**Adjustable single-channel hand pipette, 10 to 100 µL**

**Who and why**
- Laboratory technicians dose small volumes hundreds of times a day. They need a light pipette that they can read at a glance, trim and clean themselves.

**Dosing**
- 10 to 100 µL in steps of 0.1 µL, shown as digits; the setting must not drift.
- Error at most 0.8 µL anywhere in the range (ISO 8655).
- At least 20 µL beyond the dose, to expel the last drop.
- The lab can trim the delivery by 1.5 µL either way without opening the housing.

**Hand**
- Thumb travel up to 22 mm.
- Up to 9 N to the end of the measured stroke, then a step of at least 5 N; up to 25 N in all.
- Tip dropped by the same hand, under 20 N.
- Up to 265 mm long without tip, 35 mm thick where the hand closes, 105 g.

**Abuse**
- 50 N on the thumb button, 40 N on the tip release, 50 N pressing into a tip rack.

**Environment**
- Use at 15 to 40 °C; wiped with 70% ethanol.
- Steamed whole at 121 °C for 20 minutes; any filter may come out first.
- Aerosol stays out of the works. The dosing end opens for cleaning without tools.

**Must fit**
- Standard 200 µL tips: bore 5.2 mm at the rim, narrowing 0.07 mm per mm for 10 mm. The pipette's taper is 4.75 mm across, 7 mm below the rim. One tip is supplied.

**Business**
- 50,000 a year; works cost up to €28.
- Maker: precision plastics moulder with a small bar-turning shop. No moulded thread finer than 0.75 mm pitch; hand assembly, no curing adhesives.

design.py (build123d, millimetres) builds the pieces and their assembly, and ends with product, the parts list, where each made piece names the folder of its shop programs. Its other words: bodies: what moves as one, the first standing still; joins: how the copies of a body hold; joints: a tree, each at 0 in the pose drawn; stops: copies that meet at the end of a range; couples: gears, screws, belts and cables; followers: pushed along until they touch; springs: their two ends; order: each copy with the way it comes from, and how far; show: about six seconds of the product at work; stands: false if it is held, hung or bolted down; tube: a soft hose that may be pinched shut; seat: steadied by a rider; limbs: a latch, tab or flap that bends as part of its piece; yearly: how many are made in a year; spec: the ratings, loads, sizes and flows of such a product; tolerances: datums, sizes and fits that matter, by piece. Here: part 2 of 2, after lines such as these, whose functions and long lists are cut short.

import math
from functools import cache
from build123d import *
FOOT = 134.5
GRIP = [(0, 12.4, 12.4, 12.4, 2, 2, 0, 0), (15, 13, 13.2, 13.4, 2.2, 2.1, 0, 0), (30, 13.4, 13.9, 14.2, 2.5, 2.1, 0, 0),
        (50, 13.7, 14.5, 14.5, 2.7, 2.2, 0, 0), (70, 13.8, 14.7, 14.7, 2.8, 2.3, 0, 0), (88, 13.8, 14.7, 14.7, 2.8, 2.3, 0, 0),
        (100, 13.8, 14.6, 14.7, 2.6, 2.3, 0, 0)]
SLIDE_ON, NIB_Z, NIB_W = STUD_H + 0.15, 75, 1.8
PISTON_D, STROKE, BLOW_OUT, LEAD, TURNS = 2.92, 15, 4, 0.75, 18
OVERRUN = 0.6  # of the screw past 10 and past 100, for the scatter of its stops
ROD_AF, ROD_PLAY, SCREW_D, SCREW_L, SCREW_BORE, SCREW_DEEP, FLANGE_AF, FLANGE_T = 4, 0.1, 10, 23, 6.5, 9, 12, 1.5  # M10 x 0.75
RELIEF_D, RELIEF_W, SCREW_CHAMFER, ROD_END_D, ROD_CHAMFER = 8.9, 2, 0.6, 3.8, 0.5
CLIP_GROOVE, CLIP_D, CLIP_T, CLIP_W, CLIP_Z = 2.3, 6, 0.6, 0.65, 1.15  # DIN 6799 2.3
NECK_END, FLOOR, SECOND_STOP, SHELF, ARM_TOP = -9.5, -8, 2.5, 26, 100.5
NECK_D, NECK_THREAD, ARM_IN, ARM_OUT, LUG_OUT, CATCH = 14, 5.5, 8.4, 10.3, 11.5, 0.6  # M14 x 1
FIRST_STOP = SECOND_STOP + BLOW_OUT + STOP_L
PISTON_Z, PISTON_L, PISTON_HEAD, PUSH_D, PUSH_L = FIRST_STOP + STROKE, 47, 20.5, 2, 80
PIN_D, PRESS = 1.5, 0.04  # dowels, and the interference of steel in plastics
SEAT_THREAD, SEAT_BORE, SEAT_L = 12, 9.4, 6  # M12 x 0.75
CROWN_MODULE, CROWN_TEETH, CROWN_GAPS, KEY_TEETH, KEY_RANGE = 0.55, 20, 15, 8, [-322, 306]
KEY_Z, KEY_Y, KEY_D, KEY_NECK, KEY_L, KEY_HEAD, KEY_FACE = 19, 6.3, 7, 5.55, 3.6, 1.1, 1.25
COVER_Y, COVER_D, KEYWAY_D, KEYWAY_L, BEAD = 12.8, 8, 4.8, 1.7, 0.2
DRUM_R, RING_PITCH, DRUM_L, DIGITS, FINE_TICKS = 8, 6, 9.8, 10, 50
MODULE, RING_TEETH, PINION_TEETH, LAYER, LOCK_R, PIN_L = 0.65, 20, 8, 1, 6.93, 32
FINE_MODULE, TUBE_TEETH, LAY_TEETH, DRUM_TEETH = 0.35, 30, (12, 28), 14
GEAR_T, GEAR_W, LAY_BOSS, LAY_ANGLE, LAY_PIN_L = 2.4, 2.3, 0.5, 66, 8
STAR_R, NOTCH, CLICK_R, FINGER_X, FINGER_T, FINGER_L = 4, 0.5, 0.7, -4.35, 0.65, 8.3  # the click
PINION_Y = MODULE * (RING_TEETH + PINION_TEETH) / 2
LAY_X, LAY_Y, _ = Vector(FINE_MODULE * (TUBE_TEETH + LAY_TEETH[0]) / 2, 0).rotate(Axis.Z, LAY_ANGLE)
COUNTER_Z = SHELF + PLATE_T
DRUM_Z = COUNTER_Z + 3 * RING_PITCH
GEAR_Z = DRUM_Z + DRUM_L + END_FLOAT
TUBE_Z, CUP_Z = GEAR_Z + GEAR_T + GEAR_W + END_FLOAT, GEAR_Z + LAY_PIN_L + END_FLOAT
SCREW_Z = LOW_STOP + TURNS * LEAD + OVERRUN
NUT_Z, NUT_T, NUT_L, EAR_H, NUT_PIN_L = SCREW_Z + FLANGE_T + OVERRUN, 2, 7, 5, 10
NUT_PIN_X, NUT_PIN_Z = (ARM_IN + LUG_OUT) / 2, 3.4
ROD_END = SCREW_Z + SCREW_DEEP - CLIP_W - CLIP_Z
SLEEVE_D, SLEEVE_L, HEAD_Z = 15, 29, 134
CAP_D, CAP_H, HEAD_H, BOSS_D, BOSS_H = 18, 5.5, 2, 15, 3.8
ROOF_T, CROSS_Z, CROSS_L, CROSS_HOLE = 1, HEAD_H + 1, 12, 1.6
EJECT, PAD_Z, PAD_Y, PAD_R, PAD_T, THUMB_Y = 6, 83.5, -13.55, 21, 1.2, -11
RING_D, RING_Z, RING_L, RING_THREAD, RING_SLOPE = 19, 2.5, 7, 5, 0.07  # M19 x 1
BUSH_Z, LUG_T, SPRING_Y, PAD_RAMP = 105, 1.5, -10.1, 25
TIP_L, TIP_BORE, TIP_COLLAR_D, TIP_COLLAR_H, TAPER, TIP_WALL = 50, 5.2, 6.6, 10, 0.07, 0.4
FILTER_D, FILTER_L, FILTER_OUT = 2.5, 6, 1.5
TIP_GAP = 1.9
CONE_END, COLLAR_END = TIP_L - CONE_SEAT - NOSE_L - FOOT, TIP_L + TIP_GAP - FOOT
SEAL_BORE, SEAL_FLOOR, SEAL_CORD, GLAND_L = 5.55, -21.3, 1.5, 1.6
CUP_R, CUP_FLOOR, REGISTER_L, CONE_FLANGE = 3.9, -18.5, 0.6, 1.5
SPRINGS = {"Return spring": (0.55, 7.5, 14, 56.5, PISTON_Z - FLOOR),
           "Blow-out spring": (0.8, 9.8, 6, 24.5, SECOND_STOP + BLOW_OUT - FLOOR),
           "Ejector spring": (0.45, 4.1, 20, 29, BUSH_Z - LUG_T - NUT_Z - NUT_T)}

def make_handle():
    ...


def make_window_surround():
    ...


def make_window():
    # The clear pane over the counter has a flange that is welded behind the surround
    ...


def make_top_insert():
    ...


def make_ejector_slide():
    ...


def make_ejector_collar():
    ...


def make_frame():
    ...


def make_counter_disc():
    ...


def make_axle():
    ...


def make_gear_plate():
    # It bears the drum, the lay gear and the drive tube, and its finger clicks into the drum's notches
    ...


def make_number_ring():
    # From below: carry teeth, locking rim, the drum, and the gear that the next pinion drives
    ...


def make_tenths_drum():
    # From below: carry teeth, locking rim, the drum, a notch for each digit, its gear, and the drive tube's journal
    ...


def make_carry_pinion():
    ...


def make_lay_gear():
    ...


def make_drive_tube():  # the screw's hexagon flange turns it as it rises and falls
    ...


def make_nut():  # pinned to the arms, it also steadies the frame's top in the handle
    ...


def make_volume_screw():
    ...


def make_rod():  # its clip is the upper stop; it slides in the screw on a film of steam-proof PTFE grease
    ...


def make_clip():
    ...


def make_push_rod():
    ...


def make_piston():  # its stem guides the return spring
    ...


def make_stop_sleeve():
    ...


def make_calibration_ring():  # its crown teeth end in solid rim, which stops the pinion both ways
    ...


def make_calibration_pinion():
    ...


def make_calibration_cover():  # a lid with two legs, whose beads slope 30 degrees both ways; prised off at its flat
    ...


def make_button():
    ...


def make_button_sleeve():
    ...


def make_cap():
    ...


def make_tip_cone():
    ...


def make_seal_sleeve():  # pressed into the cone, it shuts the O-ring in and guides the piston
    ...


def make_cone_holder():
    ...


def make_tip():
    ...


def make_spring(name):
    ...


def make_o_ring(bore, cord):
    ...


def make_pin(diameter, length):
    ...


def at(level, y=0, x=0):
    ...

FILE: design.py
if __name__ == "__main__":
    behind = Rot(-90, 0, 0)
    ring, pinion = make_number_ring(), make_carry_pinion()
    assembly = Compound(children=[
        at(0) * make_handle(),  # Handle-1
        at(0) * make_window_surround(),  # Window surround-1
        at(0) * make_window(),  # Window-1
        at(0) * make_top_insert(),  # Top insert-1
        at(0) * make_frame(),  # Frame-1
        at(0) * make_ejector_slide(),  # Ejector slide-1
        at(0) * make_ejector_collar(),  # Ejector collar-1
        at(NUT_Z + NUT_T, SPRING_Y) * make_spring("Ejector spring"),  # Ejector spring-1
        at(HEAD_Z) * make_button(),  # Button-1
        at(HEAD_Z - SLEEVE_L) * make_button_sleeve(),  # Button sleeve-1
        at(HEAD_Z + HEAD_H) * make_cap(),  # Cap-1
        at(ROD_END) * make_rod(),  # Rod-1
        at(SCREW_Z + SCREW_DEEP - CLIP_T) * make_clip(),  # Clip-1
        at(HEAD_Z + CROSS_Z, -CROSS_L / 2) * behind * make_pin(PIN_D, CROSS_L),  # Cross pin-1
        at(SCREW_Z) * make_volume_screw(),  # Volume screw-1
        at(NUT_Z) * make_nut(),  # Nut-1
        *[at(NUT_Z + NUT_PIN_Z, -NUT_PIN_L / 2, side * NUT_PIN_X) * behind * make_pin(PIN_D, NUT_PIN_L) for side in (1, -1)],  # Nut pin
        at(SHELF) * make_counter_disc(),  # Counter disc-1
        at(SHELF) * make_axle(),  # Axle-1
        *[at(COUNTER_Z + k * RING_PITCH) * ring for k in range(3)],  # Number ring
        *[at(COUNTER_Z + k * RING_PITCH - LAYER + 0.1, PINION_Y) * pinion for k in (1, 2, 3)],  # Carry pinion
        at(SHELF, PINION_Y) * make_pin(PIN_D, PIN_L),  # Pinion pin-1
        at(DRUM_Z) * make_tenths_drum(),  # Tenths drum-1
        at(GEAR_Z) * make_gear_plate(),  # Gear plate-1
        at(GEAR_Z, LAY_Y, LAY_X) * make_pin(PIN_D, LAY_PIN_L),  # Lay pin-1
        at(GEAR_Z + GEAR_T, LAY_Y, LAY_X) * make_lay_gear(),  # Lay gear-1
        at(TUBE_Z) * make_drive_tube(),  # Drive tube-1
        at(PISTON_Z) * make_piston(),  # Piston-1
        at(ROD_END - PUSH_L) * make_push_rod(),  # Push rod-1
        at(FLOOR) * make_spring("Return spring"),  # Return spring-1
        at(FLOOR) * make_spring("Blow-out spring"),  # Blow-out spring-1
        at(SECOND_STOP + BLOW_OUT) * make_stop_sleeve(),  # Stop sleeve-1
        at(FIRST_STOP) * make_calibration_ring(),  # Calibration ring-1
        at(KEY_Z, KEY_Y) * behind * make_calibration_pinion(),  # Calibration pinion-1
        at(KEY_Z, KEY_Y + KEY_L - KEY_HEAD - 0.65) * behind * make_o_ring(5.5, 1),  # Friction ring-1
        at(KEY_Z, COVER_Y) * behind * make_calibration_cover(),  # Calibration cover-1
        at(0) * make_tip_cone(),  # Tip cone-1
        at(SEAL_FLOOR + GLAND_L / 2) * make_o_ring(2.8, SEAL_CORD),  # Piston seal-1
        at(0) * make_seal_sleeve(),  # Seal sleeve-1
        at(NECK_END - CONE_FLANGE) * make_cone_holder(),  # Cone holder-1
        at(CONE_END - FILTER_OUT) * make_pin(FILTER_D, FILTER_L),  # Filter-1
        at(-FOOT) * make_tip(),  # Tip-1
    ])


WHITE, BLACK, TAN, STEEL = "#f2f2f0 plastic", "black plastic", "#c9b99a plastic", "stainless steel"
MADE = {"Handle": ("PP-GF30", WHITE), "Window surround": ("PC", BLACK), "Window": ("PC", "clear"), "Top insert": ("PP-GF30", "#4a4a4e plastic"),
        "Frame": ("PPS-GF40", BLACK), "Ejector slide": ("PP-GF30", WHITE), "Ejector collar": ("PP", WHITE), "Button": ("PEI", "#26262e plastic"),
        "Button sleeve": ("stainless steel 304", "polished stainless steel"), "Cap": ("silicone", "#f2c200 plastic"), "Rod": ("stainless steel 303", STEEL),
        "Volume screw": ("stainless steel 303", STEEL), "Nut": ("PPS-GF40", BLACK), "Counter disc": ("PEI", BLACK), "Drive tube": ("PPS-GF40", BLACK),
        "Axle": ("stainless steel 304", STEEL), "Number ring": ("PEI", BLACK), "Tenths drum": ("PVDF", BLACK), "Carry pinion": ("PEEK", TAN),
        "Gear plate": ("PEEK", BLACK), "Lay gear": ("PEEK", TAN), "Push rod": ("stainless steel 303", STEEL), "Piston": ("PEEK", "#8a7a5c plastic"),
        "Stop sleeve": ("PEEK", TAN), "Calibration ring": ("PEEK", TAN), "Calibration pinion": ("PEI", BLACK),
        "Calibration cover": ("PP", WHITE), "Tip cone": ("PVDF", BLACK), "Seal sleeve": ("PVDF", WHITE), "Cone holder": ("PA6-GF30", "grey plastic"),
        "Tip": ("PP medical", "clear"), **{name: ("stainless steel 304", STEEL) for name in SPRINGS}}
pieces = {name: {"folder": name.lower().replace(" ", "_").replace("-", "_"), "material": material, "finish": finish} for name, (material, finish) in MADE.items()}


def thread(male, d, pitch, bottom, length):
    return [{"male": male, "d": d, "pitch": pitch, "from": [0, 0, bottom], "to": [0, 0, bottom + length]}]


pieces["Volume screw"]["threads"] = thread(True, SCREW_D, LEAD, FLANGE_T + RELIEF_W, SCREW_L - FLANGE_T - RELIEF_W)
pieces["Nut"]["threads"] = thread(False, SCREW_D, LEAD, 0, NUT_L)
pieces["Frame"]["threads"] = thread(True, NECK_D, 1, NECK_END, NECK_THREAD + 0.5) + thread(False, SEAT_THREAD, LEAD, FIRST_STOP - 1, SEAT_L + 0.5)
pieces["Calibration ring"]["threads"] = thread(True, SEAT_THREAD, LEAD, 0, SEAT_L)
pieces["Cone holder"]["threads"] = thread(False, NECK_D, 1, CONE_FLANGE - 0.4, NECK_THREAD + 0.4)
pieces["Ejector slide"]["threads"] = thread(True, RING_D, 1, RING_Z, RING_THREAD + 0.5)
pieces["Ejector collar"]["threads"] = thread(False, RING_D, 1, RING_Z, RING_THREAD)


def point(level, y=0, x=0):
    return [x, y, FOOT + level]


def joint(name, kind, moves, level, y=0, x=0, on="handle", axis=(0, 0, 1), **more):
    return {"name": name, "type": kind, "on": on, "moves": moves, "at": point(level, y, x), "axis": axis, **more}


def couple(follows, drive, ratio, *between):
    return {"follows": follows, "drive": drive, "ratio": ratio, "between": between}


def pushed(name, *between):
    return {"joint": name, "between": between, "pushed": True}


def dowel(length):
    return {"bought": f"ISO2338 {PIN_D}x{length}", "finish": STEEL, "material": "stainless steel 303"}


def spring(name, lower, upper, level, y=0):
    return {"copy": name + "-1", "from": [lower, point(level, y)], "to": [upper, point(level + SPRINGS[name][4], y)]}


def put(*copies, way=(0, 0, 1), travel=100, **more):
    return {"put": list(copies), "from": way, "travel": travel, **more}


BELOW, BEHIND = (0, 0, -1), (0, 1, 0)
CAP_TOP, TRAVEL = point(HEAD_Z + HEAD_H + CAP_H), STROKE + BLOW_OUT
DIAL = [-360 * (TURNS + OVERRUN / LEAD), 360 * OVERRUN / LEAD]
SEAL_RUB, TAPER_SEAT, CLICK = ["Piston seal-1", "Piston-1"], ["Tip-1", "Tip cone-1"], ["click", "Tenths drum-1"]
STEP_UP = TUBE_TEETH / LAY_TEETH[0], LAY_TEETH[1] / DRUM_TEETH
CLICKS = DIGITS * math.prod(STEP_UP)
SHOWN = 9 / CLICKS  # turns
ONE_CLICK = [(0, 9), (0.25, 28), (0.45, 17), (0.75, 6)]  # share of a notch, N mm; ten clicks are a microlitre


def act(name, joint, grip, at, by, curve):
    return {"act": name, "joint": joint, "from": curve[0][0], "to": curve[-1][0], "grip": grip, "at": at, "hold": "Handle-1", "by": by,
            "curve": curve, "source": "worked"}


spec = {
    "size": [27.6, 66, 276], "grams": 93,
    "mates": [["Tip cone-1", "tip cone 200"], ["Tip-1", "tip 200"]],
    # Only the tip touches liquid, the rest its vapour; it works at 15 to 40 C and is steamed without its filter
    "wetted": ["Tip-1", "Tip cone-1", "Piston seal-1", "Piston-1"], "meets": ["water", "ethanol", "autoclave"], "range_c": [15, 121],
    "work": [{"drive": "plunger", "by": "finger", "out": "piston", "travel": TRAVEL},
             {"drive": "ejector", "by": "finger", "out": "tip", "travel": EJECT - TIP_GAP, "newtons": 23}],
    "loads": [{"joint": "plunger", "newtons": 50}, {"joint": "ejector", "newtons": 40}, {"on": "Tip cone-1", "newtons": 50, "way": [0, 0, 1]}],
    "flows": [{"of": "air", "bar": 0.02, "in": [0, 0, 1], "out": point(SEAL_FLOOR - 5), "bore": 0.5}],
    "acts": [{"act": "lift", "mate": "bench", "grip": "Handle-1", "at": point(60, x=GRIP[4][1]), "curve": [[0, 0.9], [50, 0.9]], "source": "worked"},
             act("volume dial", "volume", "Cap-1", point(HEAD_Z + HEAD_H + 2, x=CAP_D / 2),
                 [CLICK, ["Volume screw-1", "Nut-1"]],
                 [[round(-360 * (k + part) / CLICKS, 2), torque] for k in range(10) for part, torque in ONE_CLICK] + [[-3600 / CLICKS, 9]]),
             act("tip on", "tip", "Tip-1", [TIP_COLLAR_D / 2, 0, TIP_L - 5], [TAPER_SEAT], [[-15, 0], [-0.6, 0], [0, 32]]),
             # The seal's drag is that of a piston with a film of silicone grease
             act("plunger first stop", "plunger", "Cap-1", CAP_TOP, ["Return spring-1", SEAL_RUB], [[0, 4.8], [-STROKE, 7.4]]),
             act("draw up", "plunger", "Cap-1", CAP_TOP, ["Return spring-1", SEAL_RUB], [[-STROKE, -6.2], [0, -3.6]]),
             act("plunger blow-out", "plunger", "Cap-1", CAP_TOP, ["Return spring-1", "Blow-out spring-1", SEAL_RUB],
                 [[-STROKE, 7.4], [-STROKE - 0.1, 15.7], [-TRAVEL, 19.6]]),
             act("tip eject", "ejector", "Ejector slide-1", point(107.2, -20), ["Ejector spring-1", TAPER_SEAT],
                 [[0, 3.9], [-TIP_GAP, 4.7], [-TIP_GAP - 0.1, 27], [-TIP_GAP - 0.6, 5], [-EJECT, 6.5]])],
}

product = {
    "name": "Adjustable single-channel pipette, 10 to 100 microlitres",
    "yearly": 50000,
    "stands": False,
    "spec": spec,
    "tolerances": {"Piston": {"features": [{"at": [PISTON_D / 2, 0, 10 - PISTON_L], "size": "js7", "ra": 0.2}]},
                   "Tip cone": {"features": [{"at": [SEAL_BORE / 2, 0, SEAL_FLOOR + 1], "size": [-0.05, 0.05], "ra": 0.4}]}},
    "pieces": {**pieces,
               # Ground wire in a dowel's tolerance, longer than the standard lists
               "Pinion pin": dowel(PIN_L),
               "Cross pin": dowel(CROSS_L), "Lay pin": dowel(LAY_PIN_L),
               "Nut pin": {"bought": f"coiled spring pin ISO 8751 {PIN_D} x {NUT_PIN_L}", "finish": STEEL, "material": "stainless spring steel 301", "grams": 0.06},
               "Clip": {"bought": f"DIN6799 {CLIP_GROOVE}", "finish": STEEL, "material": "stainless spring steel 301"},
               "Piston seal": {"bought": "ORING 2.8x1.5", "material": "rubber FKM"},
               "Friction ring": {"bought": "ORING 5.5x1", "material": "rubber EPDM"},
               "Filter": {"bought": "porous PE cone filter 2.5 x 6", "finish": "white plastic", "material": "porous HDPE", "grams": 0.02}},
    "bodies": {"handle": ["Handle-1"], "screw": ["Volume screw-1"], "plunger": ["Rod-1", "Clip-1", "Button-1", "Cross pin-1", "Button sleeve-1", "Cap-1"],
               "piston": ["Piston-1", "Push rod-1"], "stop": ["Stop sleeve-1", "Blow-out spring-1"],
               "key": ["Calibration pinion-1"], "seat": ["Calibration ring-1"], "tube": ["Drive tube-1"], "lay": ["Lay gear-1"],
               "tenths": ["Tenths drum-1"], "units": ["Number ring-3"], "tens": ["Number ring-2"], "hundreds": ["Number ring-1"],
               "upper pinion": ["Carry pinion-3"], "middle pinion": ["Carry pinion-2"], "lower pinion": ["Carry pinion-1"],
               "ejector": ["Ejector slide-1", "Ejector collar-1"], "tip": ["Tip-1"]},
    "joins": [["Frame-1", "Handle-1", "snap"], ["Top insert-1", "Frame-1", "snap"], ["Window surround-1", "Handle-1", "snap"],
              *[[f"Nut pin-{k}", piece, "press"] for k in (1, 2) for piece in ("Frame-1", "Nut-1")],
              ["Axle-1", "Counter disc-1", "press"], ["Pinion pin-1", "Counter disc-1", "press"],
              ["Pinion pin-1", "Gear plate-1", "press"], ["Lay pin-1", "Gear plate-1", "press"],
              ["Window-1", "Window surround-1", "weld"], ["Calibration cover-1", "Handle-1", "snap"],
              ["Filter-1", "Tip cone-1", "press"], ["Seal sleeve-1", "Tip cone-1", "press"], ["Push rod-1", "Piston-1", "press"], ["Clip-1", "Rod-1", "snap"],
              ["Button-1", "Rod-1", "press"], ["Cross pin-1", "Button-1", "press"], ["Button sleeve-1", "Button-1", "snap"], ["Cap-1", "Button-1", "press"]],
    "joints": [joint("volume", "screw", "screw", NUT_Z, pitch=LEAD, range=DIAL, holds_by=CLICK),
               # The travel is that at 100 microlitres and shortens as the screw goes down; the return spring lifts it through the piston
               joint("plunger", "slide", "plunger", HEAD_Z, on="screw", range=[-TRAVEL, 0], holds_by="hand"),
               joint("piston", "slide", "piston", PISTON_Z, range=[-TRAVEL, OVERRUN]),
               joint("first stop", "slide", "stop", FIRST_STOP, range=[-BLOW_OUT, 0.3]),
               joint("calibration", "hinge", "key", KEY_Z, KEY_Y, axis=BEHIND, range=KEY_RANGE, holds_by=["Friction ring-1", "Calibration pinion-1"]),
               joint("seat", "screw", "seat", FIRST_STOP, pitch=LEAD, range=[end * KEY_TEETH / CROWN_TEETH for end in KEY_RANGE]),
               joint("tube", "hinge", "tube", TUBE_Z), joint("lay", "hinge", "lay", TUBE_Z, LAY_Y, LAY_X), joint("tenths", "hinge", "tenths", DRUM_Z),
               *[joint(name, "hinge", name, COUNTER_Z) for name in ("units", "tens", "hundreds")],
               joint("first carry", "hinge", "upper pinion", COUNTER_Z, PINION_Y), joint("second carry", "hinge", "middle pinion", COUNTER_Z, PINION_Y),
               joint("third carry", "hinge", "lower pinion", COUNTER_Z, PINION_Y),
               joint("ejector", "slide", "ejector", PAD_Z, range=[-EJECT, 0], lifted=True),
               # The tip wedges on its taper, and falls free after the first 0.6 of the push
               joint("tip", "slide", "tip", CONE_END, range=[-40, 0], loose=True, holds_by=["Tip-1", "Tip cone-1"])],
    "limbs": [{"name": "click", "of": "Gear plate-1", "box": [[FINGER_X - 1.1, -CLICK_R - 0.3, -0.1], [FINGER_X + 0.9, FINGER_L - 0.5, GEAR_T + 0.1]],
               "at": point(GEAR_Z + GEAR_T / 2, FINGER_L - 0.5, FINGER_X - FINGER_T / 2), "axis": BELOW, "range": [0, 4]}],
    "stops": [{"joint": "volume", "at": DIAL[1], "between": ["Volume screw-1", "Nut-1"]},
              {"joint": "volume", "at": DIAL[0], "between": ["Volume screw-1", "Drive tube-1"]},
              {"joint": "plunger", "at": 0, "between": ["Clip-1", "Volume screw-1"]},
              {"joint": "first stop", "at": -BLOW_OUT, "between": ["Stop sleeve-1", "Frame-1"]},
              *[{"joint": "calibration", "at": end, "between": ["Calibration pinion-1", "Calibration ring-1"]} for end in KEY_RANGE],
              {"joint": "ejector", "at": 0, "between": ["Ejector slide-1", "Top insert-1"]},
              {"joint": "ejector", "at": -EJECT, "between": ["Ejector slide-1", "Handle-1"]}],
    "couples": [couple("tube", "volume", 1, "Drive tube-1", "Volume screw-1"), couple("lay", "tube", -STEP_UP[0], "Lay gear-1", "Drive tube-1"),
                couple("tenths", "lay", -STEP_UP[1], "Tenths drum-1", "Lay gear-1"),
                couple("seat", "calibration", KEY_TEETH / CROWN_TEETH, "Calibration ring-1", "Calibration pinion-1")],
    "followers": [{"joint": "piston", "between": ["Push rod-1", "Rod-1"], "toward": 1},
                  {"joint": "first stop", "between": ["Stop sleeve-1", "Piston-1", "Calibration ring-1"], "toward": 1},
                  {"joint": "click", "between": CLICK, "toward": -1},
                  pushed("first carry", "Carry pinion-3", "Tenths drum-1"), pushed("units", "Number ring-3", "Carry pinion-3"),
                  pushed("second carry", "Carry pinion-2", "Number ring-3"), pushed("tens", "Number ring-2", "Carry pinion-2"),
                  pushed("third carry", "Carry pinion-1", "Number ring-2"), pushed("hundreds", "Number ring-1", "Carry pinion-1"),
                  pushed("tip", "Tip-1", "Ejector collar-1")],
    "springs": [spring("Return spring", "handle", "piston", FLOOR), spring("Blow-out spring", "handle", "stop", FLOOR),
                spring("Ejector spring", "handle", "ejector", NUT_Z + NUT_T, SPRING_Y)],
    "order": [{"group": "mechanism", "steps": [
                  put("Frame-1"), put("Blow-out spring-1", travel=120), put("Return spring-1", travel=120), put("Stop sleeve-1"), put("Calibration ring-1"),
                  put("Friction ring-1", way=BEHIND, travel=10), put("Calibration pinion-1", way=BEHIND, travel=15),
                  {"group": "piston", "steps": [put("Piston-1"), put("Push rod-1", travel=25)]}, put("@piston", travel=130),
                  {"group": "counter", "steps": [
                      put("Counter disc-1"), put("Axle-1", travel=10), put("Pinion pin-1", travel=10),
                      *[put(f"{piece}-{k}", travel=35) for k in (1, 2, 3) for piece in ("Number ring", "Carry pinion")], put("Tenths drum-1", travel=20),
                      put("Gear plate-1", travel=15), put("Lay pin-1", travel=10), put("Lay gear-1", travel=10)]},
                  put("@counter"), put("Drive tube-1", travel=50),
                  {"group": "adjuster", "steps": [
                      put("Nut-1"), put("Volume screw-1", way=BELOW, travel=25),
                      {"group": "rod", "steps": [put("Rod-1"), put("Clip-1", way=(-1, 0, 0), travel=10)]}, put("@rod", way=BELOW, travel=65)]},
                  put("@adjuster", travel=30), put("Nut pin-1", "Nut pin-2", way=BEHIND, travel=25), put("Ejector spring-1", travel=65),
                  put("Ejector slide-1", way=BELOW, travel=130, turn={"at": point(RING_Z + 3.5), "axis": [1, 0, 0], "angle": 3})]},
              put("Handle-1"), put("@mechanism", travel=130), put("Top insert-1", travel=50),
              {"group": "front", "steps": [put("Window surround-1"), put("Window-1", way=BEHIND, travel=10)]},
              {"put": ["@front"], "path": [[0, -0.12, SLIDE_ON], [0, -20, 0]]},
              {"group": "button", "steps": [put("Button-1"), put("Button sleeve-1", way=BELOW, travel=20)]},
              put("@button", travel=40), put("Cross pin-1", way=BEHIND, travel=20), put("Cap-1", travel=10),
              {"group": "cone", "steps": [put("Tip cone-1"), put("Piston seal-1", travel=20), put("Seal sleeve-1", travel=20)]},
              put("@cone", way=BELOW, travel=20), put("Cone holder-1", way=BELOW), put("Ejector collar-1", way=BELOW, travel=110),
              put("Filter-1", way=BELOW, travel=10), put("Calibration cover-1", way=BEHIND, travel=30), put("Tip-1", way=BELOW, travel=20)],
    "show": [{"move": {"volume": -360 / CLICKS}, "seconds": 2, "steady": True}, {"move": {"volume": -360 * SHOWN}, "seconds": 0.6},
             {"move": {"plunger": LEAD * SHOWN - STROKE}, "seconds": 0.6}, {"move": {"plunger": 0}, "seconds": 0.6},
             {"move": {"plunger": LEAD * SHOWN - TRAVEL}, "seconds": 0.9}, {"move": {"plunger": 0}, "seconds": 0.6},
             {"move": {"ejector": -EJECT}, "seconds": 1}, {"move": {"ejector": 0, "tip": -25}, "seconds": 0.8}],
}
